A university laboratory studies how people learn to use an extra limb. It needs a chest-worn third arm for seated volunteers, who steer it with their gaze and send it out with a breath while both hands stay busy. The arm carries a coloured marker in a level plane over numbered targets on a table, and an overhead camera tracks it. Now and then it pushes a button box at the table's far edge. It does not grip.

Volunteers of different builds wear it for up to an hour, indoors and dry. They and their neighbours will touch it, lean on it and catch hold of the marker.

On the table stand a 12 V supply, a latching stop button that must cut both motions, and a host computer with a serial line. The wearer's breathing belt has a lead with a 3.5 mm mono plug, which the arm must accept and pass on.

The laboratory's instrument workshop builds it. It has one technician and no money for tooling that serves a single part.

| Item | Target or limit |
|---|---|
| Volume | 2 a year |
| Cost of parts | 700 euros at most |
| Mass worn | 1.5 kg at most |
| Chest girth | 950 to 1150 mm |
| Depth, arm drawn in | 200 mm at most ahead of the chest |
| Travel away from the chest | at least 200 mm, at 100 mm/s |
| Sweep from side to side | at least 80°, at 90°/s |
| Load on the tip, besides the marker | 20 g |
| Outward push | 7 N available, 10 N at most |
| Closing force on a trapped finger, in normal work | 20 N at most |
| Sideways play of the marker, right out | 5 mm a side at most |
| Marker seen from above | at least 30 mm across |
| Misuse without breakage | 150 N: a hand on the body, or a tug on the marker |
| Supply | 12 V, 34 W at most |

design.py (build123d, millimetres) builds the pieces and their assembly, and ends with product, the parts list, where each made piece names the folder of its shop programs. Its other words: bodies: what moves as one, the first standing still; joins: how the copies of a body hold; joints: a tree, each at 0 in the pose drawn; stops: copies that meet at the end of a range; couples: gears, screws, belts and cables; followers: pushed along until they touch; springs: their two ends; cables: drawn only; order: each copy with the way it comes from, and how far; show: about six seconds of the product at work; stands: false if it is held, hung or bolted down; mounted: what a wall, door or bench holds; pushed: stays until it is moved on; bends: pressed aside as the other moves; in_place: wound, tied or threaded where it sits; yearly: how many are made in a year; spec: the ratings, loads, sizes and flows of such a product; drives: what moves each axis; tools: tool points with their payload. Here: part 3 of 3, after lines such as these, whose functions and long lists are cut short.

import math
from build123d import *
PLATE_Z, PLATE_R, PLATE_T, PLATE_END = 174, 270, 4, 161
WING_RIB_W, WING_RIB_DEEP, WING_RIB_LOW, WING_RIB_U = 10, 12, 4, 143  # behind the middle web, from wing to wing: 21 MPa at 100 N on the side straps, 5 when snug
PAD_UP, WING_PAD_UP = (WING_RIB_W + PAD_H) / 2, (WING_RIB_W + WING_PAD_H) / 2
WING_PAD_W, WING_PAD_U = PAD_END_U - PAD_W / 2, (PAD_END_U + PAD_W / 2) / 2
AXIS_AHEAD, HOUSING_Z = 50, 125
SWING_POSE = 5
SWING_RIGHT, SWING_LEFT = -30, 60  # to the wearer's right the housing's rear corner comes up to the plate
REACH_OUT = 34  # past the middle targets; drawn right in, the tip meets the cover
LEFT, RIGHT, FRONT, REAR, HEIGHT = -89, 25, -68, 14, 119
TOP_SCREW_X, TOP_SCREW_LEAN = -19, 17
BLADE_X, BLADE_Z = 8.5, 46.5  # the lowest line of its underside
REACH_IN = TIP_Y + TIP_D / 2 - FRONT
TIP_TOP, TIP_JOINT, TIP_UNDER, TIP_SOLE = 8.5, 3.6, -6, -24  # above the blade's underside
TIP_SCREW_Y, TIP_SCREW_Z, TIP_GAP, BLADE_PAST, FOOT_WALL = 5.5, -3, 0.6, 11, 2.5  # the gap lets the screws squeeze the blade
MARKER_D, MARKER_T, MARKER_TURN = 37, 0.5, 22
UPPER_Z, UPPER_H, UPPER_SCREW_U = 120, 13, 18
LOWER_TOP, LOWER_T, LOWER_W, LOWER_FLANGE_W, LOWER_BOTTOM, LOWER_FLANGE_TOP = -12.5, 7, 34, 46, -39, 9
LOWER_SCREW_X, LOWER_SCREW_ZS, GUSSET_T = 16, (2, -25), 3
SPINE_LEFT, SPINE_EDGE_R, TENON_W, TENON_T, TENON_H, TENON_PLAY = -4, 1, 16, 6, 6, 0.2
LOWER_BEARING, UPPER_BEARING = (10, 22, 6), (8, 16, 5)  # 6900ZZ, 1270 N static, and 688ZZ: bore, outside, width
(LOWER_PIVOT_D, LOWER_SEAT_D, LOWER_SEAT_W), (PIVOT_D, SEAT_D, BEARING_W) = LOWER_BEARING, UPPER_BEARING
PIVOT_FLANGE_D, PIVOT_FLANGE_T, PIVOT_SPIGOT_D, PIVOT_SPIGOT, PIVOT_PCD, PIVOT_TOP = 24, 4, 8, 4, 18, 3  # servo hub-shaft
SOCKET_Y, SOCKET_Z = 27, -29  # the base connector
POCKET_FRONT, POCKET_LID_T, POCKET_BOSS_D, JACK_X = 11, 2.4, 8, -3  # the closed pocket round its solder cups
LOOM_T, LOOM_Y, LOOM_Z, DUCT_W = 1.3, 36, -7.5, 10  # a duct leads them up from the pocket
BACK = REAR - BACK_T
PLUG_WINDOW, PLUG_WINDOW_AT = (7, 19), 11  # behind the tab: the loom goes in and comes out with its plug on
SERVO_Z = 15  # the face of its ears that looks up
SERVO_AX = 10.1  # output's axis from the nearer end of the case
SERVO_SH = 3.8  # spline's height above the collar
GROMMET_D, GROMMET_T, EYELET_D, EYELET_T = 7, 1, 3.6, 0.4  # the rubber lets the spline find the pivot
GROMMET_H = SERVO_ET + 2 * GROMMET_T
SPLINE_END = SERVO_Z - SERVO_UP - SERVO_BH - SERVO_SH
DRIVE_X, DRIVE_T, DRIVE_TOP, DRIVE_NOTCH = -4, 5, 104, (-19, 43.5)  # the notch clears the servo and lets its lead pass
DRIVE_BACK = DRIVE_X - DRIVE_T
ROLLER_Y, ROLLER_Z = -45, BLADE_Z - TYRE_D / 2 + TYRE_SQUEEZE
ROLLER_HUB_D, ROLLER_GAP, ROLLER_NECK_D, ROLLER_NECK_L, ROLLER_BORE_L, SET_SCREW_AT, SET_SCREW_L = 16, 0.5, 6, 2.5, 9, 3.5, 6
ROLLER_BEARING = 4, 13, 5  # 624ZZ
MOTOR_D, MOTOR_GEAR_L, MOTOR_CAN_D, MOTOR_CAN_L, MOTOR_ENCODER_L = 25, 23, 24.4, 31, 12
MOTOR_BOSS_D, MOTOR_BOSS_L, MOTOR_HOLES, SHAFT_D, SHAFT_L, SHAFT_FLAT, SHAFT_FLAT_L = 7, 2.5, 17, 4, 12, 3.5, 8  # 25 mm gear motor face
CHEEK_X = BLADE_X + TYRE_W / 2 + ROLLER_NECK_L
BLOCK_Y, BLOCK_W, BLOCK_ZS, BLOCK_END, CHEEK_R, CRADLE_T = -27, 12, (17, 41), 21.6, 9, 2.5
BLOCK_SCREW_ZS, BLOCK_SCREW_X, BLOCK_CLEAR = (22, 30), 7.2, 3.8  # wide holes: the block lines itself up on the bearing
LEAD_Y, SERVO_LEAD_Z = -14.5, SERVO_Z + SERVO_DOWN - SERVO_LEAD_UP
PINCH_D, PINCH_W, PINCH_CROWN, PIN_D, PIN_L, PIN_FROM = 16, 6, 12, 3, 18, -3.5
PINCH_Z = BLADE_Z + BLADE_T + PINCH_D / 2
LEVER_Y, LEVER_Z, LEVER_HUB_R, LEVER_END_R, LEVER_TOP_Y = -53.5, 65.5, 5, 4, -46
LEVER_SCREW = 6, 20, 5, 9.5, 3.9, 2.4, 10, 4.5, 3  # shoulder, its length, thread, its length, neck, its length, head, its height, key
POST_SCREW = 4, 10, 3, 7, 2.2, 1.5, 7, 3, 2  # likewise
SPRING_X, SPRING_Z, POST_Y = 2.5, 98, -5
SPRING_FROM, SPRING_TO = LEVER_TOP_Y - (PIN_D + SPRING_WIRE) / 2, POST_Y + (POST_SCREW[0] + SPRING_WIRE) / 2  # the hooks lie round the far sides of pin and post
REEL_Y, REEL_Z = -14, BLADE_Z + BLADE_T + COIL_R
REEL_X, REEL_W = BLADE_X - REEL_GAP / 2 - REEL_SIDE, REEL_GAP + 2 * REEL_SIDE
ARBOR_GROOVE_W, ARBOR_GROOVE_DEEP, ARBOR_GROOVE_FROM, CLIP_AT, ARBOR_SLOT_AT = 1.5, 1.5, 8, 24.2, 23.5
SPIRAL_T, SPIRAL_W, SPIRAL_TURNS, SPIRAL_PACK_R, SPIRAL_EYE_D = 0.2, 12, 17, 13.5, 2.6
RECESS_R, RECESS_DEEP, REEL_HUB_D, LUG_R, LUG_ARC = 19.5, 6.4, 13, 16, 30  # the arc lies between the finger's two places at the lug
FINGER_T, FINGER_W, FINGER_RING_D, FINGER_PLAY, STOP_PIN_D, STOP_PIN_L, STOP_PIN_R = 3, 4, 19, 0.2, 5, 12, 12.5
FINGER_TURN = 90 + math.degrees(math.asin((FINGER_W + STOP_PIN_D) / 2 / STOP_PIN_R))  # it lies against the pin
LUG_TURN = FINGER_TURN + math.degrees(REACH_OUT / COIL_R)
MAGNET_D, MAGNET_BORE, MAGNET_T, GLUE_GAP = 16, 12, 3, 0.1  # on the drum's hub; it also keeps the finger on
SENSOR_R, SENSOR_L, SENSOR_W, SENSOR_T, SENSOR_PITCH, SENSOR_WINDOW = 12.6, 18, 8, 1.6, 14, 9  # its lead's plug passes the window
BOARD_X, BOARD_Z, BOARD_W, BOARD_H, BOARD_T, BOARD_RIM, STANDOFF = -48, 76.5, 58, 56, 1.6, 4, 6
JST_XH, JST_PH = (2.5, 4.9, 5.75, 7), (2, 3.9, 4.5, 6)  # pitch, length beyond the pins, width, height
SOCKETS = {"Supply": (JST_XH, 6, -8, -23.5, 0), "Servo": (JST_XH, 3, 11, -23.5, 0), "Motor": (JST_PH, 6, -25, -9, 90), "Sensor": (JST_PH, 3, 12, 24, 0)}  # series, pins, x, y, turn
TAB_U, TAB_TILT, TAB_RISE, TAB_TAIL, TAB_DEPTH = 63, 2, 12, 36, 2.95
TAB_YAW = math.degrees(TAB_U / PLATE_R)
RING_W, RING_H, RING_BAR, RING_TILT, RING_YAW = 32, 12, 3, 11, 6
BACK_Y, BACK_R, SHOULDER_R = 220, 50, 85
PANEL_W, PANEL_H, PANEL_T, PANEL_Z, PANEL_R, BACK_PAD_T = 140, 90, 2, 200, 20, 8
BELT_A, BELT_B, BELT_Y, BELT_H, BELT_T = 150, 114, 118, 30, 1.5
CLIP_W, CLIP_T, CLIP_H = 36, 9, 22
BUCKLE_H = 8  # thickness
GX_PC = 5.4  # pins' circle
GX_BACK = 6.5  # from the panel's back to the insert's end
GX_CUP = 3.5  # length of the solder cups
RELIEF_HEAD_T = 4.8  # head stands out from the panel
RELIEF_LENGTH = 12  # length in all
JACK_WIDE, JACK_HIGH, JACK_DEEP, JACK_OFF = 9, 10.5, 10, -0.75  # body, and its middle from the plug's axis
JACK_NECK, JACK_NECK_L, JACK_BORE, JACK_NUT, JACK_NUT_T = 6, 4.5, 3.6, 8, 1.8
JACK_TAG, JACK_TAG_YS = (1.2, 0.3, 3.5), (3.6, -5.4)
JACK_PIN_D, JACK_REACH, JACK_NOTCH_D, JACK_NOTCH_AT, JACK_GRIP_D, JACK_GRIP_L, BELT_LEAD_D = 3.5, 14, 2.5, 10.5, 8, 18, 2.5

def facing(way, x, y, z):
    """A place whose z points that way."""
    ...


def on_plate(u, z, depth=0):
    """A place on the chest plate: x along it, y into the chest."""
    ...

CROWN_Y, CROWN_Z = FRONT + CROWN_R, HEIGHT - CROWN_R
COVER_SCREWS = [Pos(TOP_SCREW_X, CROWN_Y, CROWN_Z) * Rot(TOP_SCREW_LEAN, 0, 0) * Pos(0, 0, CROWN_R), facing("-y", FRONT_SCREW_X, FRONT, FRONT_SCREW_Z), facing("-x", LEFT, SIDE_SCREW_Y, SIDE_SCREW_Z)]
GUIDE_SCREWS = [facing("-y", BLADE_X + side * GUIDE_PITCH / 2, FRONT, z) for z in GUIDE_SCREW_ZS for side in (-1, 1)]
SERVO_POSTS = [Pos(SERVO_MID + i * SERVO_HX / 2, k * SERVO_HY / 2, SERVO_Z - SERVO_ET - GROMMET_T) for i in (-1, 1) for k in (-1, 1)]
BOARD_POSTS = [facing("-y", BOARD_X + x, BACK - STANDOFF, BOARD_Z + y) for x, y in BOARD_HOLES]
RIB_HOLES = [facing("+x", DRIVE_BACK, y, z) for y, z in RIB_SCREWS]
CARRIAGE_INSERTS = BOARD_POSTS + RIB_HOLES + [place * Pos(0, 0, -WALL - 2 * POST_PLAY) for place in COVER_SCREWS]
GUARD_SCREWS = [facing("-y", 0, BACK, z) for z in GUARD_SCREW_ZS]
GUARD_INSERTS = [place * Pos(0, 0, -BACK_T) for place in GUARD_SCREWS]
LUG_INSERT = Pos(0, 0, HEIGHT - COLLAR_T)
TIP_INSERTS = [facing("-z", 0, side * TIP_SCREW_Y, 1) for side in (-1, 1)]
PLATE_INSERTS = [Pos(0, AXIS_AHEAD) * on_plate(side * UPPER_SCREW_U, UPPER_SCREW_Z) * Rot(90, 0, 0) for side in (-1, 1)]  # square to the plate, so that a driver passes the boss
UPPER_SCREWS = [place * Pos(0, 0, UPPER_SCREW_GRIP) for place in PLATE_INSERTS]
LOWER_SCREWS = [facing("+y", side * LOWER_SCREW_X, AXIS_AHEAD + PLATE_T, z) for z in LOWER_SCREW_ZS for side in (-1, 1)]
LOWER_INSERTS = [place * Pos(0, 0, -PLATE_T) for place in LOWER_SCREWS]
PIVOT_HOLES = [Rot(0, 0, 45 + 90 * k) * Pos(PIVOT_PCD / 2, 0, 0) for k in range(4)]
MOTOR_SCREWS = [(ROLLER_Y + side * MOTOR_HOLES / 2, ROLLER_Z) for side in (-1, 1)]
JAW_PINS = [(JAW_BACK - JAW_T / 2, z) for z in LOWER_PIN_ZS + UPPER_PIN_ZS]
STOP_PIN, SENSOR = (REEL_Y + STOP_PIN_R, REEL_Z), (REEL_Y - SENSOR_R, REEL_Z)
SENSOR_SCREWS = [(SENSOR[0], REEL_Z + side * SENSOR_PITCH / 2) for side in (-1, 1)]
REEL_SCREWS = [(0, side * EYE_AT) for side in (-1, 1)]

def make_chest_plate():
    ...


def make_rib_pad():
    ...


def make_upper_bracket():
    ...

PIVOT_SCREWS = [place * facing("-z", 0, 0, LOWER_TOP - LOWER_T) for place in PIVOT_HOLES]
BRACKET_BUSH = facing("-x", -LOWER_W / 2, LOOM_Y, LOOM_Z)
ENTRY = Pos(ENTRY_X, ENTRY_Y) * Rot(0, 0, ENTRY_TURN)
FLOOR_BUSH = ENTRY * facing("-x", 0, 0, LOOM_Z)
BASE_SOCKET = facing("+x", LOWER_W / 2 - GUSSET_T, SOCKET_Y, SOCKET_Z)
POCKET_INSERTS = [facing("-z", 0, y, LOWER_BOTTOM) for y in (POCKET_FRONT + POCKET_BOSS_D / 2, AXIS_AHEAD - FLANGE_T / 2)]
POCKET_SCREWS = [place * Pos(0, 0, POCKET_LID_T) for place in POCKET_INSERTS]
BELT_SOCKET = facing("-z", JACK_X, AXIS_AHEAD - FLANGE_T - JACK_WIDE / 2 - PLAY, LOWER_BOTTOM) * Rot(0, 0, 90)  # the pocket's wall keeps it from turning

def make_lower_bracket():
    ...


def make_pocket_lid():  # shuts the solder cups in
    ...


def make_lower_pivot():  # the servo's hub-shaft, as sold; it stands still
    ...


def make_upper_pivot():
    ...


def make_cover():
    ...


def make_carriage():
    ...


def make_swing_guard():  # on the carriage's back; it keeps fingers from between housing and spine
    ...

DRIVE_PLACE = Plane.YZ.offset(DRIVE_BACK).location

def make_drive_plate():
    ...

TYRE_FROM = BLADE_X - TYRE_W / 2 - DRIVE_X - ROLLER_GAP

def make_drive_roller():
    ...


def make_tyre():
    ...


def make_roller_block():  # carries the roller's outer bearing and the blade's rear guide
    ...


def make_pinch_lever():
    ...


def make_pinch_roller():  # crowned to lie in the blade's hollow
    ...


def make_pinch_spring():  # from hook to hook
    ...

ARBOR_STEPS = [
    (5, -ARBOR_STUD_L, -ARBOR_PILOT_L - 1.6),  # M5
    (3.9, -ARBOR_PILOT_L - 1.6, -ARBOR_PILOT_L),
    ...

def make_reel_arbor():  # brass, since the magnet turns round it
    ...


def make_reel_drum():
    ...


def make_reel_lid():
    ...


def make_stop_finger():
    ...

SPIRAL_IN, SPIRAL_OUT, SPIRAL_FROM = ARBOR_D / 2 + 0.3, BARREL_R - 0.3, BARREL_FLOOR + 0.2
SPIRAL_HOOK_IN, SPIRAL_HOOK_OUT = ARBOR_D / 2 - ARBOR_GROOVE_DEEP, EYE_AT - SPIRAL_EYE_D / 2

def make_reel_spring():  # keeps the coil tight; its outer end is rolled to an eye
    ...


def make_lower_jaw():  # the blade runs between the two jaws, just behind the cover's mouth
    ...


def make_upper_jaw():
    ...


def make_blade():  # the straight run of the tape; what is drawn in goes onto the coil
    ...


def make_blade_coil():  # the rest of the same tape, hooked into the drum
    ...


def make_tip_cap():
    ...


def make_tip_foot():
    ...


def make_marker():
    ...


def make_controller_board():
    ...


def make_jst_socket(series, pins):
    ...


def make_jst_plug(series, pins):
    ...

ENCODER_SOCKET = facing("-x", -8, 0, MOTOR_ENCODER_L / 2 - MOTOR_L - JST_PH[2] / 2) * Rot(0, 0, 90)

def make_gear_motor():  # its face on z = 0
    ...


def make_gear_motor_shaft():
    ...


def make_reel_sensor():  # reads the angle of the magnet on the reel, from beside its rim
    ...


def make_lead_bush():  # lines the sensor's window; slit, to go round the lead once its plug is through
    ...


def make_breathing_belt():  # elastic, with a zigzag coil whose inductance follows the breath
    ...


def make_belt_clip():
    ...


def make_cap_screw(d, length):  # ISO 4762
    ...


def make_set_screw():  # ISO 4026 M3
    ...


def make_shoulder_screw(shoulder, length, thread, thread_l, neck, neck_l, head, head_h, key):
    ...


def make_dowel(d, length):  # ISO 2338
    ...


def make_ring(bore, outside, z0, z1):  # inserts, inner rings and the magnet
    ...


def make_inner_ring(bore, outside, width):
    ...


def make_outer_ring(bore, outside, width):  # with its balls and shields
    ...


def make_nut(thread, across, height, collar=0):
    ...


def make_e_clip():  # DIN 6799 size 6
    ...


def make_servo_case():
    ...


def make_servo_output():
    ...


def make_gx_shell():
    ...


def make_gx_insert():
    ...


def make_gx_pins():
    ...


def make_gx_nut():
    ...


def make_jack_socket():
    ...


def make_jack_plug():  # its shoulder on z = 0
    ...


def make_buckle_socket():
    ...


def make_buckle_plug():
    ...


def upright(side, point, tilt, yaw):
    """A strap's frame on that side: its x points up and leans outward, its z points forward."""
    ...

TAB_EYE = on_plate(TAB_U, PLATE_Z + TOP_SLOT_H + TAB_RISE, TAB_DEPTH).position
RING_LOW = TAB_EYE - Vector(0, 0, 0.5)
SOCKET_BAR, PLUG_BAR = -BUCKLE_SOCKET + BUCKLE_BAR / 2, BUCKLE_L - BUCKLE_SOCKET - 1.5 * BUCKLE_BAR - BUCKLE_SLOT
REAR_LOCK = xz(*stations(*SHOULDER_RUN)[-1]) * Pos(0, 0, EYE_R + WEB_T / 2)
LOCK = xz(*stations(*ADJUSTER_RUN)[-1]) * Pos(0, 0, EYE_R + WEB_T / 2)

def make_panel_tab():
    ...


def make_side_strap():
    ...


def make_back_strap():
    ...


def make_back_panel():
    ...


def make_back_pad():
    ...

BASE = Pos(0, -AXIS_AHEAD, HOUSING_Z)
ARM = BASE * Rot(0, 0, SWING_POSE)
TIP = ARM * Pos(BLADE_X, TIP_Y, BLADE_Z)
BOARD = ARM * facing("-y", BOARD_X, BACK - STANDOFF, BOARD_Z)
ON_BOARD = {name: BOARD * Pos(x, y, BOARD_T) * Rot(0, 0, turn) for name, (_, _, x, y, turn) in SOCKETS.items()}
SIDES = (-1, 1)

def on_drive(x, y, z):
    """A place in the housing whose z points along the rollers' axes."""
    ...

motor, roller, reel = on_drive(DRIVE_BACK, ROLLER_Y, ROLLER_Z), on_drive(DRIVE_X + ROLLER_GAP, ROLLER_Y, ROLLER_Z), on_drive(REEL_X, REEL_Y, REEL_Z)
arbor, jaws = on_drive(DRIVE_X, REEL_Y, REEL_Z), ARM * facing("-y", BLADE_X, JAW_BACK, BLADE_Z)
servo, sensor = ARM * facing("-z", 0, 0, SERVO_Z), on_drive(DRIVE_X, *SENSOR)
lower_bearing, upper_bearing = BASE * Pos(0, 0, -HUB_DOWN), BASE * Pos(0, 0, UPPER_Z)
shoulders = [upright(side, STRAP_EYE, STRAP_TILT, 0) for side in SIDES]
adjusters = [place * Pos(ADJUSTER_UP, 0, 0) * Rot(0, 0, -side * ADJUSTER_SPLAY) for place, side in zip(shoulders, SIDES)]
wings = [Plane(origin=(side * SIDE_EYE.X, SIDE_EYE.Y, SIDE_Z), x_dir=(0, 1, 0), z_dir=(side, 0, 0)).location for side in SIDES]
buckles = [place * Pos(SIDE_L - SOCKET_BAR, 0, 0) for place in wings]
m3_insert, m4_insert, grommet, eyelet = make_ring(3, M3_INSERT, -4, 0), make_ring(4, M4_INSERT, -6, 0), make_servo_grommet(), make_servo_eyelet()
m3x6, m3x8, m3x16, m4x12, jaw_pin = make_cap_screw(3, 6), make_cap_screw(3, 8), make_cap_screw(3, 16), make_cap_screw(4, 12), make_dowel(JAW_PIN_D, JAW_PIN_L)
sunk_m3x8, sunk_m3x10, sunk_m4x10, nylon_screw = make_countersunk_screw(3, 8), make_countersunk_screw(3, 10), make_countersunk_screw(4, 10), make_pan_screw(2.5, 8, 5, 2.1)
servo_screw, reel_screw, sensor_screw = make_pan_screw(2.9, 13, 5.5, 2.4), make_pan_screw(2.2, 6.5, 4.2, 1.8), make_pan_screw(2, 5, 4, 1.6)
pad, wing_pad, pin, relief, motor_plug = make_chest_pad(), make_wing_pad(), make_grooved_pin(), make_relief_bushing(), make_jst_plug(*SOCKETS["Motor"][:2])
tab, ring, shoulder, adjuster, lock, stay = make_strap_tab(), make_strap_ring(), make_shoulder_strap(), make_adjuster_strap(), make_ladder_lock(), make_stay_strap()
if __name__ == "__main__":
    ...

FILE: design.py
    panel_tab, side_strap, buckle_socket, buckle_plug = make_panel_tab(), make_side_strap(), make_buckle_socket(), make_buckle_plug()

    assembly = Compound(children=[
        Pos(0, 0, PLATE_Z) * make_chest_plate(),  # Chest plate-1
        *[Pos(0, PLATE_T, PLATE_Z) * Rot(0, turn, 0) * Pos(0, 0, -PAD_UP) * pad for turn in (0, 180)],  # Chest pad
        *[on_plate(side * WING_PAD_U, PLATE_Z + up * WING_PAD_UP, PLATE_T) * wing_pad for side in SIDES for up in SIDES],  # Wing pad
        Pos(0, 0, PLATE_Z - WING_RIB_W / 2) * make_rib_pad(),  # Rib pad-1
        BASE * make_upper_bracket(),  # Upper bracket-1
        *[BASE * place * m4x12 for place in UPPER_SCREWS],  # Upper bracket screw
        BASE * make_lower_bracket(),  # Lower bracket-1
        *[place * m4_insert for place in [BASE * place for place in LOWER_INSERTS + PLATE_INSERTS] + [ARM * LUG_INSERT]],  # M4 insert
        *[BASE * place * sunk_m4x10 for place in LOWER_SCREWS],  # Lower bracket screw
        BASE * make_lower_pivot(),  # Lower pivot-1
        *[BASE * place * sunk_m3x10 for place in PIVOT_SCREWS],  # Pivot flange screw
        BASE * facing("-z", 0, 0, LOWER_TOP - PIVOT_SPIGOT) * make_cap_screw(3, 20),  # Spline screw-1
        lower_bearing * make_inner_ring(*LOWER_BEARING),  # Lower bearing inner ring-1
        lower_bearing * make_outer_ring(*LOWER_BEARING),  # Lower bearing outer ring-1
        upper_bearing * make_inner_ring(*UPPER_BEARING),  # Upper bearing inner ring-1
        upper_bearing * make_outer_ring(*UPPER_BEARING),  # Upper bearing outer ring-1
        BASE * BASE_SOCKET * make_gx_shell(),  # Base socket-1
        BASE * BASE_SOCKET * make_gx_insert(),  # Base socket insert-1
        BASE * BASE_SOCKET * make_gx_pins(),  # Base socket pins-1
        BASE * BASE_SOCKET * Pos(0, 0, GUSSET_T - 2) * make_gx_nut(),  # Base socket nut-1
        *[place * relief for place in (BASE * BRACKET_BUSH, ARM * FLOOR_BUSH)],  # Strain relief
        BASE * make_pocket_lid(),  # Pocket lid-1
        *[BASE * place * sunk_m3x8 for place in POCKET_SCREWS],  # Pocket screw
        BASE * BELT_SOCKET * make_jack_socket(),  # Belt socket-1
        BASE * BELT_SOCKET * Pos(0, 0, POCKET_LID_T) * make_nut(JACK_NECK, JACK_NUT, JACK_NUT_T),  # Belt socket nut-1
        BASE * BELT_SOCKET * Pos(0, 0, JACK_NECK_L) * make_jack_plug(),  # Belt plug-1

        ARM * make_carriage(),  # Carriage-1
        *[place * m3_insert for place in [ARM * place for place in CARRIAGE_INSERTS] + [TIP * place for place in TIP_INSERTS] + [BASE * place for place in POCKET_INSERTS]],  # M3 insert
        ARM * make_swing_guard(),  # Swing guard-1
        *[ARM * place * m3_insert for place in GUARD_INSERTS],  # M3 insert
        *[ARM * place * sunk_m3x8 for place in GUARD_SCREWS],  # Guard screw
        ARM * make_upper_pivot(),  # Upper pivot-1
        ARM * Pos(0, 0, UPPER_Z + BEARING_W) * make_cap_screw(4, 16),  # Upper pivot screw-1
        servo * make_servo_case(),  # Swing servo-1
        BASE * facing("-z", 0, 0, SERVO_Z) * make_servo_output(),  # Servo output-1
        *[ARM * place * grommet for place in SERVO_POSTS],  # Servo grommet
        *[ARM * place * eyelet for place in SERVO_POSTS],  # Servo eyelet
        *[ARM * place * Pos(0, 0, GROMMET_H + EYELET_T) * servo_screw for place in SERVO_POSTS],  # Servo screw
        ARM * make_cover(),  # Cover-1
        *[ARM * place * sunk_m3x8 for place in COVER_SCREWS],  # Cover screw
        jaws * make_lower_jaw(),  # Lower jaw-1
        jaws * make_upper_jaw(),  # Upper jaw-1
        *[on_drive(DRIVE_BACK, y, z) * jaw_pin for y, z in JAW_PINS],  # Jaw pin
        *[ARM * place * nylon_screw for place in GUIDE_SCREWS],  # Jaw screw

        BOARD * make_controller_board(),  # Controller board-1
        *[ARM * place * Pos(0, 0, BOARD_T) * m3x6 for place in BOARD_POSTS],  # Board screw
        ON_BOARD["Supply"] * make_jst_socket(*SOCKETS["Supply"][:2]),  # Supply socket-1
        ON_BOARD["Supply"] * make_jst_plug(*SOCKETS["Supply"][:2]),  # Supply plug-1
        ON_BOARD["Servo"] * make_jst_socket(*SOCKETS["Servo"][:2]),  # Servo socket-1
        ON_BOARD["Servo"] * make_jst_plug(*SOCKETS["Servo"][:2]),  # Servo plug-1
        ON_BOARD["Motor"] * make_jst_socket(*SOCKETS["Motor"][:2]),  # Motor socket-1
        *[place * motor_plug for place in (ON_BOARD["Motor"], motor * ENCODER_SOCKET)],  # Motor plug
        ON_BOARD["Sensor"] * make_jst_socket(*SOCKETS["Sensor"][:2]),  # Sensor socket-1
        ON_BOARD["Sensor"] * make_jst_plug(*SOCKETS["Sensor"][:2]),  # Sensor plug-1

        ARM * DRIVE_PLACE * make_drive_plate(),  # Drive plate-1
        *[ARM * place * Pos(0, 0, DRIVE_T) * sunk_m3x10 for place in RIB_HOLES],  # Drive plate screw
        motor * make_gear_motor(),  # Gear motor-1
        motor * Rot(0, 0, 90) * make_gear_motor_shaft(),  # Gear motor shaft-1
        *[on_drive(DRIVE_X, y, z) * sunk_m3x8 for y, z in MOTOR_SCREWS],  # Motor screw
        roller * Rot(0, 0, 90) * make_drive_roller(),  # Drive roller-1
        roller * Rot(0, 0, 90) * facing("+y", 0, SHAFT_FLAT - SHAFT_D / 2 + SET_SCREW_L, SET_SCREW_AT) * make_set_screw(),  # Set screw-1
        roller * Pos(0, 0, TYRE_FROM) * make_tyre(),  # Tyre-1
        on_drive(CHEEK_X, ROLLER_Y, ROLLER_Z) * make_inner_ring(*ROLLER_BEARING),  # Roller bearing inner ring-1
        on_drive(CHEEK_X, ROLLER_Y, ROLLER_Z) * make_outer_ring(*ROLLER_BEARING),  # Roller bearing outer ring-1
        ARM * make_roller_block(),  # Roller block-1
        *[on_drive(BLOCK_SCREW_X, BLOCK_Y, z) * m3x16 for z in BLOCK_SCREW_ZS],  # Block screw
        sensor * make_reel_sensor(),  # Reel sensor-1

        *[on_drive(DRIVE_X + SENSOR_T, y, z) * sensor_screw for y, z in SENSOR_SCREWS],  # Sensor screw
        on_drive(DRIVE_BACK, *SENSOR) * make_lead_bush(),  # Lead bush-1
        ARM * make_pinch_lever(),  # Pinch lever-1
        on_drive(DRIVE_X, LEVER_Y, LEVER_Z) * make_shoulder_screw(*LEVER_SCREW),  # Lever screw-1
        ARM * facing("-x", DRIVE_BACK, LEVER_Y, LEVER_Z) * make_nut(5, 8, 2.5),  # Lever nut-1
        *[place * pin for place in (on_drive(PIN_FROM, ROLLER_Y, PINCH_Z), ARM * facing("-x", PIN_FROM + PIN_L, LEVER_TOP_Y, SPRING_Z))],  # Lever pin
        on_drive(BLADE_X, ROLLER_Y, PINCH_Z) * make_pinch_roller(),  # Pinch roller-1
        on_drive(DRIVE_X, POST_Y, SPRING_Z) * make_shoulder_screw(*POST_SCREW),  # Spring post-1
        ARM * facing("-x", DRIVE_BACK, POST_Y, SPRING_Z) * make_nut(3, 5.5, 1.5),  # Post nut-1
        ARM * facing("+y", SPRING_X, SPRING_FROM, SPRING_Z) * Rot(0, 0, 90) * make_pinch_spring(),  # Pinch spring-1
        arbor * make_reel_arbor(),  # Reel arbor-1
        ARM * facing("-x", DRIVE_BACK, REEL_Y, REEL_Z) * make_nut(5, 8, 4.7, 1.5),  # Arbor nut-1
        reel * make_reel_drum(),  # Reel drum-1
        reel * facing("-z", 0, 0, REEL_W) * make_reel_lid(),  # Reel lid-1
        *[reel * Pos(x, y, REEL_W) * reel_screw for x, y in REEL_SCREWS],  # Reel screw
        reel * Pos(0, 0, SPIRAL_FROM) * make_reel_spring(),  # Reel spring-1
        reel * make_ring(MAGNET_BORE, MAGNET_D, 0, MAGNET_T),  # Reel magnet-1
        reel * Pos(0, 0, MAGNET_T + FINGER_PLAY) * Rot(0, 0, FINGER_TURN) * make_stop_finger(),  # Stop finger-1
        on_drive(DRIVE_BACK, *STOP_PIN) * make_dowel(STOP_PIN_D, STOP_PIN_L),  # Stop pin-1
        arbor * Pos(0, 0, CLIP_AT) * make_e_clip(),  # Reel clip-1
        reel * Pos(0, 0, REEL_W / 2) * make_blade_coil(),  # Blade coil-1

        ARM * Pos(BLADE_X, 0, BLADE_Z) * make_blade(),  # Blade-1
        TIP * make_tip_cap(),  # Tip cap-1
        TIP * make_tip_foot(),  # Tip foot-1
        *[TIP * facing("-z", 0, side * TIP_SCREW_Y, TIP_SCREW_Z) * m3x8 for side in SIDES],  # Tip screw
        TIP * Pos(0, 0, TIP_TOP) * Rot(0, 0, MARKER_TURN) * make_marker(),  # Marker-1

        *[upright(side, TAB_EYE, TAB_TILT, TAB_YAW) * tab for side in SIDES],  # Strap tab
        *[upright(side, RING_LOW, RING_TILT, RING_YAW) * ring for side in SIDES],  # Strap ring
        *[place * shoulder for place in shoulders],  # Shoulder strap
        *[place * adjuster for place in adjusters],  # Adjuster strap
        *[place * lock for place in [place * LOCK for place in adjusters] + [place * REAR_LOCK for place in shoulders]],  # Ladder lock
        *[place * panel_tab for place in shoulders],  # Panel tab
        *[place * stay for place in adjusters],  # Stay strap
        *[place * side_strap for place in wings],  # Side strap
        *[place * Pos(0, 0, -BUCKLE_H / 2) * buckle_socket for place in buckles],  # Buckle socket
        *[place * Pos(0, 0, -BUCKLE_H / 2) * buckle_plug for place in buckles],  # Buckle plug
        buckles[1] * Pos(PLUG_BAR, 0, 0) * make_back_strap(),  # Back strap-1
        facing("-y", 0, BACK_Y, PANEL_Z) * make_back_panel(),  # Back panel-1
        facing("-y", 0, BACK_Y - PANEL_T, PANEL_Z) * make_back_pad(),  # Back pad-1
        Pos(0, BELT_Y, 0) * make_breathing_belt(),  # Breathing belt-1
        Pos(0, BELT_Y, 0) * make_belt_clip(),  # Belt clip-1
    ])


# ---------------------------------------------------------------- product
def copies(name, *numbers):
    return [f"{name}-{k}" for k in numbers]


def at(x, y, z, frame=ARM):
    return [round(v, 2) for v in (frame * Pos(x, y, z)).position]


def way(x, y, z, frame=ARM):
    return [round(v, 4) for v in (frame * Pos(x, y, z)).position - frame.position]


def put(names, direction, travel=20, frame=ARM):
    return {"put": [names] if isinstance(names, str) else names, "from": way(*direction, frame), "travel": travel}


def first(name):
    return {"put": [name]}


def threaded(*names):
    return [{"put": [name], "in_place": "threaded"} for name in names]


def made(name, material, finish, **more):
    return {name: {"folder": name.lower().replace(" ", "_"), "material": material, "finish": finish, **more}}


def bought(name, material, finish, grams, **more):
    return {"bought": name, "material": material, "finish": finish, "grams": grams, **more}


def thread(male, d, pitch, start, end):
    return {"male": male, "d": d, "pitch": pitch, "from": list(start), "to": list(end)}


def lead(d, finish, *points):
    """A cable through (body, point, direction), given about the swing axis."""
    return {"d": d, "finish": finish, "through": [[body, at(*point, BASE if body == "chest" else ARM), way(*heading, BASE if body == "chest" else ARM)] for body, point, heading in points]}


def plug_end(name):
    series, _, x, y, _ = SOCKETS[name]
    return "housing", (BOARD_X + x, BACK - STANDOFF - BOARD_T - series[3] - 2, BOARD_Z + y), Y


X, Y, Z, NX, NY, NZ = (1, 0, 0), (0, 1, 0), (0, 0, 1), (-1, 0, 0), (0, -1, 0), (0, 0, -1)
CREAM, WEBBING, STEEL = "#f0efdc plastic", "#2b2b2d fabric", "free-cutting steel 11SMnPb30"
SERVO = "serial-bus servo, standard size, 60 g, 270 deg, 2 N m, 6 to 8.4 V, 25T, with stored torque and speed limits, overload cut-out and read-back of angle, load and temperature"
MOTOR = "gear motor 25 mm, 99:1, 12 V, 100 rpm, 0.25 N m, idle 0.1 A, stall 1.1 N m at 1.8 A, with Hall encoder"
TAPE = "tape-measure refill blade 19 mm, spring steel 0.125, black film on top, cut to 0.65 m, with a rolled eye for the drum and two holes for the tip"
GX12 = "GX aviation connector, 12 mm panel socket with two flats, 7 pins, 125 V, 3 A"
BUCKLE = "side-release buckle 25 mm, acetal, black"
BELT = "inductive respiration belt 30 mm with its snap-on lead"
JACK = "audio jack socket 3.5 mm, two poles, neck M6 x 0.5, with its nut"
PLUGS = {name: f"JST {'XH' if series is JST_XH else 'PH'} {pins}-pin" for name, (series, pins, *_) in SOCKETS.items()}
FINGER_FREE = LUG_TURN - FINGER_TURN
FINGER_SWEEP = 360 - LUG_ARC  # on the drum, from one side of the lug to the other
REEL_SPRING_X = REEL_X + SPIRAL_FROM + SPIRAL_W / 2
BELT_PLUG_END = tuple((BELT_SOCKET * Pos(0, 0, JACK_NECK_L + JACK_GRIP_L)).position)
CUPS_X, DUCT_X = LOWER_W / 2 - GUSSET_T - GX_BACK - GX_CUP, SPINE_LEFT - LOOM_T  # the base socket's solder cups; the loom's way up the duct
LOOP_X, LOOP_Y = -86, -2  # the far end of the loom's loop


def loom(side):
    """One of the two flat leads: from the solder cups up the duct, round the loop, and through the floor to the board. Its cores are parted at both ends."""
    off, tail = side * LOOM_T / 2, RELIEF_LENGTH - RELIEF_HEAD_T
    grip = [tuple((ENTRY * Pos(x, -off, z)).position) for x, z in ((-RELIEF_HEAD_T, LOOM_Z), (tail, LOOM_Z), (PLUG_WINDOW_AT + 1, 0))]
    along, (body, (x, y, z), heading) = tuple(ENTRY.x_axis.direction), plug_end("Supply")
    return lead(LOOM_T, "black rubber", ("chest", (CUPS_X, SOCKET_Y + side * GX_PC / 4, SOCKET_Z + GX_PC / 2), NX), ("chest", (DUCT_X, LOOM_Y + off, LOWER_TOP - LOWER_T + 2), Z),
                *[("chest", (-LOWER_W / 2 + x, LOOM_Y + off, LOOM_Z), NX) for x in (tail, -RELIEF_HEAD_T)], ("chest", (LOOP_X - off, LOOP_Y, LOOM_Z), NY),
                *[("housing", point, direction) for point, direction in zip(grip, (along, along, Z))],
                ("housing", (x + 14 + 2 * off, MOTOR_D / 2 + ROLLER_Y + 7, ROLLER_Z - 12), (-0.6, 0, 0.8)), (body, (x + 3 * side * JST_XH[0] / 2, y, z), heading))


product = {
    "name": "Chest-worn extra robotic arm",
    "yearly": 2,  # a research prototype
    "pieces": {
        **made("Chest plate", "PETG", CREAM), **made("Upper bracket", "PETG", CREAM), **made("Lower bracket", "PETG", CREAM), **made("Pocket lid", "PETG", CREAM),
        **made("Cover", "PETG", CREAM), **made("Carriage", "PETG", CREAM), **made("Swing guard", "PETG", CREAM),
        **made("Roller block", "PETG", CREAM), **made("Pinch lever", "PETG", CREAM),
        **made("Reel drum", "PETG", CREAM), **made("Reel lid", "PETG", CREAM), **made("Tip cap", "PETG", CREAM), **made("Tip foot", "PETG", CREAM),
        **made("Upper pivot", STEEL, "blackened steel"), **made("Stop finger", "aluminium 6061-T6", "aluminium"),
        **made("Reel arbor", "brass C360", "brass", threads=[thread(True, 5, 0.8, (0, 0, ARBOR_STEPS[0][1]), (0, 0, ARBOR_STEPS[0][2]))]),
        **made("Drive plate", "aluminium 6061-T6", "aluminium"), **made("Drive roller", "aluminium 6061-T6", "aluminium"), **made("Tyre", "rubber NBR", "black rubber"),
        **made("Pinch roller", "acetal (POM)", "white plastic"), **made("Lower jaw", "acetal (POM)", CREAM), **made("Upper jaw", "acetal (POM)", CREAM),
        **made("Pinch spring", "spring steel", "steel"), **made("Marker", "PET", "#7fe62e plastic"), **made("Controller board", "FR4", "green"),
        **made("Chest pad", "foam", "black foam"), **made("Wing pad", "foam", "black foam"), **made("Rib pad", "foam", "black foam"),
        **made("Back pad", "foam", "black foam"), **made("Back panel", "fabric", WEBBING),
        **made("Strap tab", "fabric", WEBBING), **made("Shoulder strap", "fabric", WEBBING), **made("Adjuster strap", "fabric", WEBBING),
        **made("Stay strap", "fabric", WEBBING), **made("Panel tab", "fabric", WEBBING), **made("Side strap", "fabric", WEBBING), **made("Back strap", "fabric", WEBBING),
        "Blade": bought(TAPE, "spring steel", "#2a292c paint", 7, flexible=True),
        "Blade coil": bought(TAPE, "spring steel", "yellow paint", 8, flexible=True),
        "Reel spring": bought("spiral return spring 0.2 x 12 x 970, 10.7 N mm a turn, inner hook and outer eye", "spring steel", "blackened steel", 18, flexible=True),
        "Lower pivot": bought("servo hub-shaft, 25T spline, shaft 10, flange 24 with four M3 on 18", "aluminium", "aluminium", 7,
                              threads=[thread(False, 3, 0.5, (place * Pos(0, 0, LOWER_TOP)).position, (place * Pos(0, 0, LOWER_TOP + PIVOT_FLANGE_T)).position) for place in PIVOT_HOLES]),
        "Swing servo": bought(SERVO, "pa6, glass-filled", "black plastic", 58.8),
        "Servo output": bought(SERVO, "brass", "brass", 1.2, threads=[thread(False, 3, 0.5, (0, 0, SERVO_Z - SPLINE_END), (0, 0, SERVO_Z - SPLINE_END - SERVO_SH - 1))]),
        "Servo grommet": bought("servo mounting grommet 4.4 x 2.5", "rubber", "black rubber", 0.1), "Servo eyelet": bought("servo mounting eyelet for M3, 4.5 long", "brass", "brass", 0.2),
        "Gear motor": bought(MOTOR, "steel", "zinc steel", 102, threads=[thread(False, 3, 0.5, (0, side * MOTOR_HOLES / 2, 0), (0, side * MOTOR_HOLES / 2, -5)) for side in SIDES]),
        "Gear motor shaft": bought(MOTOR, "steel", "steel", 2),
        "Reel sensor": bought("magnetic angle sensor module MA732, side-shaft, 5 V, PWM output", "FR4", "red plastic", 0.6),
        "Lead bush": bought("slit cable bush, hole 9, bore 5, with flange", "pa6", "black plastic", 0.3),
        "Reel magnet": bought("ring magnet 16 x 12 x 3, magnetised across, neodymium", "neodymium magnet", "nickel", 2),
        **{f"{name} socket": bought(f"{kind} board socket", "pa6", "white plastic", 0.6) for name, kind in PLUGS.items()},
        **{f"{name} plug": bought(f"{kind} crimp plug", "pa6", "white plastic", 0.5) for name, kind in PLUGS.items()},
        "Base socket": bought(GX12, "zinc alloy, nickel plated", "nickel", 5.2, threads=[thread(True, 12, 1, (0, 0, 0), (0, 0, 9.5))]),
        "Base socket insert": bought(GX12, "phenolic", "black plastic", 0.6), "Base socket pins": bought(GX12, "brass, silver plated", "brass", 0.45),
        "Base socket nut": bought(GX12, "brass, nickel plated", "nickel", 1, threads=[thread(False, 12, 1, (0, 0, 2), (0, 0, 4))]),
        "Strain relief": bought("strain relief bushing, hole 8 x 7.3, flat cord 5 x 2.6", "pa6", "black plastic", 0.56),
        "Belt socket": bought(JACK, "pa6, glass-filled", "black plastic", 1.2, threads=[thread(True, JACK_NECK, 0.5, (0, 0, 0), (0, 0, JACK_NECK_L))]),
        "Belt socket nut": bought(JACK, "brass, nickel-plated", "nickel", 0.42, threads=[thread(False, JACK_NECK, 0.5, (0, 0, 0), (0, 0, JACK_NUT_T))]),
        "Belt plug": bought("audio jack plug 3.5 mm, mono", "brass, nickel-plated", "grey plastic", 3),
        "Lever pin": bought("grooved pin 3 x 18, half-length taper grooves, ISO 8745", "steel", "steel", 1),
        "Breathing belt": bought(BELT, "elastic fabric", "#dcdbe0 fabric", 35),
        "Belt clip": bought(BELT, "abs", "grey plastic", 10),
        "Strap ring": bought("rectangular strap ring 25 mm, acetal", "pom", "black plastic", 0.9),
        "Ladder lock": bought("ladder lock 25 mm, acetal", "pom", "black plastic", 2),
        "Buckle socket": bought(BUCKLE, "pom", "black plastic", 3.2), "Buckle plug": bought(BUCKLE, "pom", "black plastic", 2.8),
        "Lever screw": bought("shoulder screw 6 x 20, M5, ISO 7379, 12.9", "alloy steel 12.9", "blackened steel", 8.2, threads=[thread(True, 5, 0.8, (0, 0, -LEVER_SCREW[5]), (0, 0, -LEVER_SCREW[3]))]),
        "Spring post": bought("shoulder screw 4 x 10, M3, 12.9", "alloy steel 12.9", "blackened steel", 2.1, threads=[thread(True, 3, 0.5, (0, 0, -POST_SCREW[5]), (0, 0, -POST_SCREW[3]))]),
        "Upper bracket screw": {"bought": "ISO4762 M4x12", "material": "stainless steel 304", "finish": "stainless steel"},
        "Cover screw": {"bought": "ISO10642 M3x8", "material": "stainless steel 304", "finish": "stainless steel"},
        "Sensor screw": {"bought": "ISO7045 M2x5", "material": "stainless steel 304", "finish": "stainless steel"},
        "Stop pin": {"bought": "ISO2338 5x12", "material": "stainless steel 304", "finish": "stainless steel"},
        "Jaw screw": {"bought": "ISO7045 M2.5x8", "material": "nylon", "finish": "white plastic", "grams": 0.1},
        **{name: {"bought": size} for name, size in {
            "Lower bearing inner ring": "BEARING 6900", "Lower bearing outer ring": "BEARING 6900", "Upper bearing inner ring": "BEARING 688", "Upper bearing outer ring": "BEARING 688",
            "Roller bearing inner ring": "BEARING 624", "Roller bearing outer ring": "BEARING 624", "Jaw pin": "ISO2338 2x10", "Pocket screw": "ISO10642 M3x8",
            "M3 insert": "INSERT M3x4", "M4 insert": "INSERT M4x6", "Reel clip": "DIN6799 6",
            "Arbor nut": "ISO7040 M5", "Lever nut": "ISO4035 M5", "Post nut": "ISO4035 M3", "Set screw": "ISO4026 M3x6", "Reel screw": "TAPPING 2.2x6.5",
            "Upper pivot screw": "ISO4762 M4x16", "Lower bracket screw": "ISO10642 M4x10", "Pivot flange screw": "ISO10642 M3x10",
            "Spline screw": "ISO4762 M3x20", "Servo screw": "TAPPING 2.9x13", "Motor screw": "ISO10642 M3x8", "Tip screw": "ISO4762 M3x8", "Board screw": "ISO4762 M3x6",
            "Block screw": "ISO4762 M3x16", "Drive plate screw": "ISO10642 M3x10", "Guard screw": "ISO10642 M3x8"}.items()},
    },
    "bodies": {
        "chest": ["Chest plate-1"],
        "housing": [
            "Carriage-1", "Cover-1", "Lower jaw-1", "Upper jaw-1", "Upper pivot-1", "Upper pivot screw-1", "M4 insert-7", "Lower bearing outer ring-1", "Upper bearing inner ring-1",
            "Swing servo-1", "Strain relief-2", "Controller board-1", "Drive plate-1", "Gear motor-1", "Roller block-1", "Roller bearing outer ring-1", "Reel sensor-1", "Lead bush-1", "Stop pin-1",
            "Lever screw-1", "Lever nut-1", "Spring post-1", "Post nut-1", "Pinch spring-1", "Reel arbor-1", "Arbor nut-1", "Reel clip-1", "Reel spring-1", "Motor plug-2",
            *copies("M3 insert", *range(1, 12)), *copies("Cover screw", 1, 2, 3), *copies("Sensor screw", 1, 2), *copies("Motor screw", 1, 2), *copies("Block screw", 1, 2),
            *[copy for name in ("Servo grommet", "Servo eyelet", "Servo screw", "Jaw screw", "Jaw pin", "Board screw", "Drive plate screw") for copy in copies(name, 1, 2, 3, 4)],
            *[f"{name} {part}-1" for name in SOCKETS for part in ("socket", "plug")], "Swing guard-1", *copies("M3 insert", 16, 17), *copies("Guard screw", 1, 2),
        ],
        "tip": ["Blade-1", "Tip cap-1", "Tip foot-1", "Marker-1", *copies("Tip screw", 1, 2), *copies("M3 insert", 12, 13)],
        "drive roller": ["Drive roller-1", "Tyre-1", "Set screw-1", "Gear motor shaft-1", "Roller bearing inner ring-1"],
        "reel": ["Reel drum-1", "Reel lid-1", "Reel magnet-1", "Blade coil-1", *copies("Reel screw", 1, 2)],
        "finger": ["Stop finger-1"],
        "lever": ["Pinch lever-1", *copies("Lever pin", 1, 2)],
        "pinch roller": ["Pinch roller-1"],
    },
    "joins": [
        *[[copy, "Carriage-1", "press"] for copy in [*copies("M3 insert", *range(1, 12)), "M4 insert-7"]],
        *[[copy, "Tip cap-1", "press"] for copy in copies("M3 insert", 12, 13)], *[[copy, "Swing guard-1", "press"] for copy in copies("M3 insert", 16, 17)],
        *[[copy, "Lower bracket-1", "press"] for copy in copies("M4 insert", 1, 2, 3, 4) + copies("M3 insert", 14, 15)],
        *[[copy, "Chest plate-1", "press"] for copy in copies("M4 insert", 5, 6)],
        *[[copy, "Pinch lever-1", "press"] for copy in copies("Lever pin", 1, 2)],
        ["Lower bearing outer ring-1", "Carriage-1", "press"], ["Upper bearing inner ring-1", "Upper pivot-1", "press"], ["Roller bearing inner ring-1", "Drive roller-1", "press"],
        *[[copy, "Drive plate-1", "press"] for copy in [*copies("Jaw pin", 1, 2, 3, 4), "Stop pin-1", "Lead bush-1"]],
        *[[copy, jaw_copy, "press"] for jaw_copy, pins in (("Lower jaw-1", (1, 2)), ("Upper jaw-1", (3, 4))) for copy in copies("Jaw pin", *pins)],
        *[[copy, "Chest plate-1", "glue"] for copy in [*copies("Chest pad", 1, 2), *copies("Wing pad", 1, 2, 3, 4), "Rib pad-1"]],
        ["Tyre-1", "Drive roller-1", "glue"], ["Reel magnet-1", "Reel drum-1", "glue"], ["Marker-1", "Tip cap-1", "glue"], ["Back pad-1", "Back panel-1", "glue"],
        ["Base socket insert-1", "Base socket-1", "crimp"],  # fast in its shell as sold
        ["Strain relief-1", "Lower bracket-1", "snap"], ["Strain relief-2", "Carriage-1", "snap"], ["Belt plug-1", "Belt socket-1", "snap"],
        *[[f"{name} socket-1", "Controller board-1", "solder"] for name in SOCKETS],
        *[[f"{name} plug-1", f"{name} socket-1", "press"] for name in SOCKETS], ["Motor plug-2", "Gear motor-1", "press"],
        # The shoulder straps, the adjuster straps and the back strap slide in their locks and plugs, to be set.
        *[[f"{a}-{k}", f"{b}-{k}" if b[-1].isalpha() else b, how] for k in (1, 2) for a, b, how in (
            ("Strap tab", "Chest plate-1", "sew"), ("Strap tab", "Strap ring", "sew"), ("Shoulder strap", "Strap ring", "sew"),
            ("Stay strap", "Ladder lock", "sew"), ("Side strap", "Chest plate-1", "sew"), ("Side strap", "Buckle socket", "sew"),
            ("Panel tab", "Back panel-1", "sew"), ("Adjuster strap", "Shoulder strap", "sew"), ("Stay strap", "Shoulder strap", "sew"))],
        ["Panel tab-1", "Ladder lock-3", "sew"], ["Panel tab-2", "Ladder lock-4", "sew"], ["Back strap-1", "Back panel-1", "sew"],
    ],
    "joints": [
        {"name": "swing", "type": "hinge", "on": "chest", "moves": "housing", "at": at(0, 0, 0), "axis": Z, "range": [SWING_RIGHT - SWING_POSE, SWING_LEFT - SWING_POSE]},
        {"name": "reach", "type": "slide", "on": "housing", "moves": "tip", "at": at(BLADE_X, FRONT, BLADE_Z), "axis": way(*NY), "range": [REACH_IN, REACH_OUT]},
        {"name": "drive roller", "type": "hinge", "on": "housing", "moves": "drive roller", "at": at(BLADE_X, ROLLER_Y, ROLLER_Z), "axis": way(*X)},
        {"name": "reel", "type": "hinge", "on": "housing", "moves": "reel", "at": at(BLADE_X, REEL_Y, REEL_Z), "axis": way(*X)},
        {"name": "finger", "type": "hinge", "on": "reel", "moves": "finger", "at": at(REEL_X + MAGNET_T + FINGER_T / 2, REEL_Y, REEL_Z), "axis": way(*X), "range": [FINGER_FREE - FINGER_SWEEP, FINGER_FREE]},
        {"name": "lever", "type": "hinge", "on": "housing", "moves": "lever", "at": at(BLADE_X, LEVER_Y, LEVER_Z), "axis": way(*X), "range": [-3, 6]},  # from the bare tyre to a finger's lift, to thread the blade
        {"name": "pinch roller", "type": "hinge", "on": "lever", "moves": "pinch roller", "at": at(BLADE_X, ROLLER_Y, PINCH_Z), "axis": way(*X)},
    ],
    "stops": [{"joint": "swing", "at": end - SWING_POSE, "between": ["Carriage-1", "Lower bracket-1"]} for end in (SWING_RIGHT, SWING_LEFT)] + [
        {"joint": "reach", "at": REACH_IN, "between": ["Tip cap-1", "Cover-1"]}, {"joint": "reach", "at": REACH_OUT, "between": ["Reel drum-1", "Stop finger-1"]}],
    "couples": [
        {"follows": "drive roller", "drive": "reach", "between": ["Tyre-1", "Blade-1"], "friction": True},
        {"follows": "pinch roller", "drive": "reach", "between": ["Pinch roller-1", "Blade-1"], "friction": True},
        {"follows": "reel", "drive": "reach", "between": ["Blade coil-1", "Blade-1"], "friction": True},
    ],
    "followers": [{"joint": "lever", "between": ["Pinch roller-1", "Blade-1"], "toward": -1}, {"joint": "finger", "between": ["Stop finger-1", "Stop pin-1"], "pushed": True}],
    "bends": [["Blade-1", "Reel drum-1"]],  # the drum flattens the tape as it takes it up
    "springs": [
        {"copy": "Pinch spring-1", "from": ["lever", at(SPRING_X, SPRING_FROM, SPRING_Z)], "to": ["housing", at(SPRING_X, SPRING_TO, SPRING_Z)]},
        {"copy": "Reel spring-1", "from": ["housing", at(REEL_SPRING_X, REEL_Y, REEL_Z - SPIRAL_HOOK_IN)], "to": ["reel", at(REEL_SPRING_X, REEL_Y, REEL_Z - SPIRAL_HOOK_OUT)]},
    ],
    "drives": [
        {"joint": "swing", "by": ["Swing servo-1", "Servo output-1"], "rated": 0.65, "peak": 2, "speed": 90, "brake": False},  # peak: the servo's own stall; in use its stored limit holds it to the rated torque
        {"joint": "reach", "by": ["Gear motor-1", "Gear motor shaft-1"], "rated": 7, "peak": 10, "speed": 100, "brake": False},
    ],
    "tools": [{"on": "Tip cap-1", "at": at(0, 0, TIP_TOP, TIP), "payload_kg": 0.02}],
    # Rails. The 12 V 5 A bench supply with its lead fused at 2.5 A, the latching stop button and the host stand on the table and end at the base socket,
    # whose solder cups are sleeved and shut in the lower bracket's pocket.
    #   12 V logic, 0.1 A:  base socket 1 > loom > J1.1 > F2, 0.5 A > Nano, whose regulator gives 5 V to the encoder and the reel sensor
    #   12 V drives, 0.9 A, 1.9 A peak:  supply > stop button (normally closed) > base socket 3 > loom > J1.3 > F1, 2 A > Q1; the Nano senses it at A0
    #   6.8 V, 2.6 A peak:  TPS5430 from the drives' rail, on only while the Nano holds A3 high; the stop button cuts both motors and leaves the logic on
    # A short draws 2.5 times F1's rating from the supply, and opens it within a second. Q1, a P-channel FET in series, blocks a reversed supply; on the logic's rail a diode
    # then opens F2, at 10 times its rating. At work the board and the servo lose under 2 W, through the cover and the floor's window.
    # Swing servo: 6.8 V, ground and its one-wire bus from D9 at J2, by its own lead. It stores a torque limit of 0.65 N m and keeps 90 deg/s by itself. It wakes without torque;
    #   the Nano reads back that limit and the angle, and only then starts it. A stall of 0.5 s, or 60 C, makes the Nano cut the 6.8 V; the servo's own cut-out follows at 2 s.
    # Gear motor: DRV8871, limited to 0.28 A, from the Nano's D5 and D6, at J3; its encoder goes to the Nano's D2 and D3 by the same lead of 6 x 0.14 mm2, and gives the speed.
    # Reel sensor: J4 to A1, by a flat lead of three cores. It gives the reach on the tape's side of the tyre, and shows any slip; the tip on the cover is its zero.
    # Commands: serial line, base socket 4 and 5 > loom > J1.4 and J1.5; both drives halt after 100 ms of silence.
    # Breathing belt: a two-core lead of 200 mm, slack, to the jack, which pulls out; from there to base socket 6 and 7, read by the host. Ground is pin 2. There is no brake and no fan.
    # The loom is two flat PUR leads for continuous flexing, each 3 x 0.25 mm2 of 0.05 strands, 3.9 x 1.3: one for J1.1 to J1.3, one for J1.4 to J1.6. It crosses the swing axis
    #   in a level loop of 155 mm under the floor, whose radius stays over 20, 15 times a lead's thickness, from stop to stop.
    "cables": [
        *[loom(side) for side in SIDES],
        lead(1.8, "red plastic", ("housing", (SERVO_AX - 1, 0, SERVO_LEAD_Z), X), ("housing", (SERVO_AX + 9, LEAD_Y / 2, SERVO_LEAD_Z), NY),
             ("housing", (SERVO_AX, LEAD_Y, SERVO_LEAD_Z), NX), ("housing", (DRIVE_BACK - 14, LEAD_Y - 6, SERVO_LEAD_Z), NX), plug_end("Servo")),
        lead(4.3, "grey plastic", ("housing", tuple((facing("+x", DRIVE_BACK, ROLLER_Y, ROLLER_Z) * ENCODER_SOCKET * Pos(0, 0, JST_PH[3] + 2)).position), Z), plug_end("Motor")),
        lead(1.3, "yellow plastic", ("housing", (DRIVE_X, *SENSOR), NX), ("housing", (DRIVE_BACK - 4, *SENSOR), NX), ("housing", (-33, SENSOR[0], 85), Z), plug_end("Sensor")),
        lead(BELT_LEAD_D, "grey plastic", ("chest", (CLIP_W / 2, AXIS_AHEAD + BELT_Y - BELT_B - CLIP_T / 2, BELT_H / 2 - HOUSING_Z), X), ("chest", (55, 30, -110), NY), ("chest", (10, 5, -118), NX),
             ("chest", (-25, 22, -100), (0, 0.5, 0.87)), ("chest", BELT_PLUG_END, Z)),
        *[lead(1.3, "grey plastic", ("chest", tuple((BELT_SOCKET * Pos(0, y, -JACK_DEEP - JACK_TAG[2])).position), Z), ("chest", (CUPS_X, SOCKET_Y + GX_PC / 2, SOCKET_Z + side * GX_PC / 4), X))
          for y, side in zip(JACK_TAG_YS, SIDES)],
    ],
    # The harness is sewn onto the bare plate. Threads in metal are set with medium threadlocker.
    # The loom is soldered to the loose base socket and goes into the pocket with it; its crimped contacts are led up the duct and out, and then clicked into their plug.
    # That plug passes the housing's floor only when the housing stands on its pivots. The tyre is glued on its hub.
    # The hub-shaft goes on the spline on the bench, with the servo driven to its middle and the flange's holes square to the housing; the servo then learns both stops, and its limits are stored.
    # The drive is finished on the bench: the tape is wound on the loose drum and threaded through rollers and jaws, and the arbor is wound five turns by its slot,
    # with the reel on its inner stop, and held while its nut is tightened. The tape is then drawn out to the outer stop, and cut and punched for the tip.
    # For service the tip comes off, then the cover; drive and board then come out, and the loom comes free, with the housing left on its pivots.
    "order": [
        first("Chest plate-1"),
        *[put(f"M4 insert-{k}", Z, frame=BASE * place) for k, place in zip((5, 6), PLATE_INSERTS)],
        put(copies("Strap ring", 1, 2) + copies("Ladder lock", 1, 2, 3, 4), Z, 40, BASE), *[put([f"Buckle socket-{k}", f"Buckle plug-{k}"], Y, 60, BASE) for k in (1, 2)],
        *threaded(*[copy for name in ("Strap tab", "Shoulder strap", "Adjuster strap", "Stay strap", "Panel tab", "Side strap") for copy in copies(name, 1, 2)], "Back strap-1"),
        put("Back panel-1", NY, 30, BASE), put("Back pad-1", NY, 30, BASE),
        {"group": "lower bracket", "steps": [
            first("Lower bracket-1"), put(copies("M4 insert", 1, 2, 3, 4), Y, frame=BASE), put(copies("M3 insert", 14, 15), NZ, frame=BASE),
            {"put": ["Base socket-1", "Base socket insert-1", "Base socket pins-1"], "path": [[-10, 0, 0], [0, 0, -30]]}, put("Base socket nut-1", X, frame=BASE), put("Strain relief-1", NX, frame=BASE),
            {"group": "lid", "steps": [first("Pocket lid-1"), put("Belt socket-1", Z, frame=BASE), put("Belt socket nut-1", NZ, frame=BASE)]},
            put("@lid", NZ, frame=BASE), put(copies("Pocket screw", 1, 2), NZ, frame=BASE)]},
        put("@lower bracket", NY, 30, BASE), put(copies("Lower bracket screw", 1, 2, 3, 4), Y, frame=BASE),
        {"group": "housing", "steps": [
            first("Carriage-1"),
            put(copies("M3 insert", 1, 2, 3, 4), NY, 90), put(copies("M3 insert", 5, 6, 7, 8), X, 45),
            put("M3 insert-9", Z, frame=ARM * COVER_SCREWS[0]), put("M3 insert-10", NY), put("M3 insert-11", NX), put("M4 insert-7", Z),
            put(["Lower bearing outer ring-1", "Lower bearing inner ring-1"], NZ), put("Upper pivot-1", Z), put(["Upper bearing outer ring-1", "Upper bearing inner ring-1"], Z),
            put("Upper pivot screw-1", Z, 30),
            {"group": "guard", "steps": [first("Swing guard-1"), put(copies("M3 insert", 16, 17), NY)]}, put("@guard", Y), put(copies("Guard screw", 1, 2), NY, 90),
            {"group": "servo", "steps": [{"put": ["Swing servo-1", "Servo output-1"]}, put(copies("Servo grommet", 1, 2, 3, 4), Z, 35), put(copies("Servo eyelet", 1, 2, 3, 4), Z, 35)]},
            {"put": ["@servo"], "path": [way(0, 0, 4.5), way(0, -22, 0), way(70, 0, 0)]},
            put(copies("Servo screw", 1, 2, 3, 4), Z, 130), put("Lower pivot-1", NZ), put("Spline screw-1", NZ, 30),
            {"group": "board", "steps": [first("Controller board-1"), put([f"{name} socket-1" for name in SOCKETS], NY)]},
            put("@board", NY, 90), put(copies("Board screw", 1, 2, 3, 4), NY, 90),
            {"group": "drive", "steps": [
                first("Drive plate-1"), put([*copies("Jaw pin", 1, 2, 3, 4), "Stop pin-1"], X), put(["Gear motor-1", "Gear motor shaft-1"], NX), put(copies("Motor screw", 1, 2), X),
                {"group": "jaws", "steps": [first("Lower jaw-1"), put("Upper jaw-1", Z)]}, put("@jaws", X),
                {"group": "roller", "steps": [first("Drive roller-1"), put("Tyre-1", X), put(["Roller bearing outer ring-1", "Roller bearing inner ring-1"], X)]}, put("@roller", X, 35), put("Set screw-1", Z, 80),
                put("Roller block-1", X, 35), put(copies("Block screw", 1, 2), X, 35), put("Reel sensor-1", X), put(copies("Sensor screw", 1, 2), X), put("Lead bush-1", NX),
                put("Spring post-1", X), put("Post nut-1", NX),
                {"group": "lever", "steps": [first("Pinch lever-1"), put("Pinch roller-1", NZ), put("Lever pin-1", NX), put("Lever pin-2", X)]},
                put("@lever", Z, 60), put("Lever screw-1", X, 35), put("Lever nut-1", NX), put("Pinch spring-1", Z, 20), put("Reel arbor-1", X),
                {"group": "drum", "steps": [first("Reel drum-1"), put("Stop finger-1", NX), put("Reel magnet-1", NX), {"put": ["Blade coil-1"], "in_place": "wound"}]},
                put("@drum", X, 35), put("Reel spring-1", X, 25), put("Reel lid-1", X), put(copies("Reel screw", 1, 2), X), put("Reel clip-1", Z, 12),
                *threaded("Blade-1"), put("Arbor nut-1", NX)]},
            put("@drive", X, 110), put(copies("Drive plate screw", 1, 2, 3, 4), X, 45),
            put([f"{name} plug-1" for name in SOCKETS if name != "Supply"], NY, 15), put("Motor plug-2", Z, 15)]},
        put("@housing", Z, 160), put(copies("Pivot flange screw", 1, 2, 3, 4), NZ, 35),
        put("Upper bracket-1", Z, 35), *[put(f"Upper bracket screw-{k}", Z, 70, BASE * place) for k, place in zip((1, 2), UPPER_SCREWS)],
        put("Supply plug-1", NY, 15), put("Strain relief-2", Z, frame=ARM * FLOOR_BUSH),
        put("Cover-1", NY, 340), put("Cover screw-1", Z, frame=ARM * COVER_SCREWS[0]), put("Cover screw-2", NY), put("Cover screw-3", NX), put(copies("Jaw screw", 1, 2, 3, 4), NY),
        {"group": "cap", "steps": [first("Tip cap-1"), put(copies("M3 insert", 12, 13), NZ), put("Marker-1", Z)]},
        put("@cap", Z), put("Tip foot-1", NZ), put(copies("Tip screw", 1, 2), NZ, 35),
        put("Rib pad-1", Y, 60, BASE), put(copies("Chest pad", 1, 2), Y, 60, BASE), *[put(copies("Wing pad", k, k + 1), Y, 30, on_plate(side * WING_PAD_U, 0)) for k, side in zip((1, 3), SIDES)],
        put(["Breathing belt-1", "Belt clip-1"], NZ, 40), put("Belt plug-1", NZ),
    ],
    "show": [
        {"move": {"reach": -50}, "seconds": 0.7}, {"move": {"swing": -33}, "seconds": 0.6}, {"move": {"reach": 30}, "seconds": 0.9}, {"move": {"reach": -50}, "seconds": 0.8},
        {"move": {"swing": 44}, "seconds": 1}, {"move": {"reach": 30}, "seconds": 0.9}, {"move": {"swing": 0, "reach": 0}, "seconds": 1},
    ],
    "stands": False,
    "mounted": copies("Chest pad", 1, 2),  # nothing is bolted: it hangs in the straps, these lean on the chest, and the belt grips the waist by itself
    "spec": {
        "grams": 1000,
        "volts": 12, "watts": 34,
        "loads": [{"on": "Cover-1", "newtons": 150, "way": NZ, "at": at(TOP_SCREW_X, CROWN_Y, HEIGHT)}, {"joint": "swing", "newton_metres": 2},  # a hand that leans on it; the servo stalled
                  {"joint": "reach", "newtons": 150}],  # a tug on the tip
    },
}
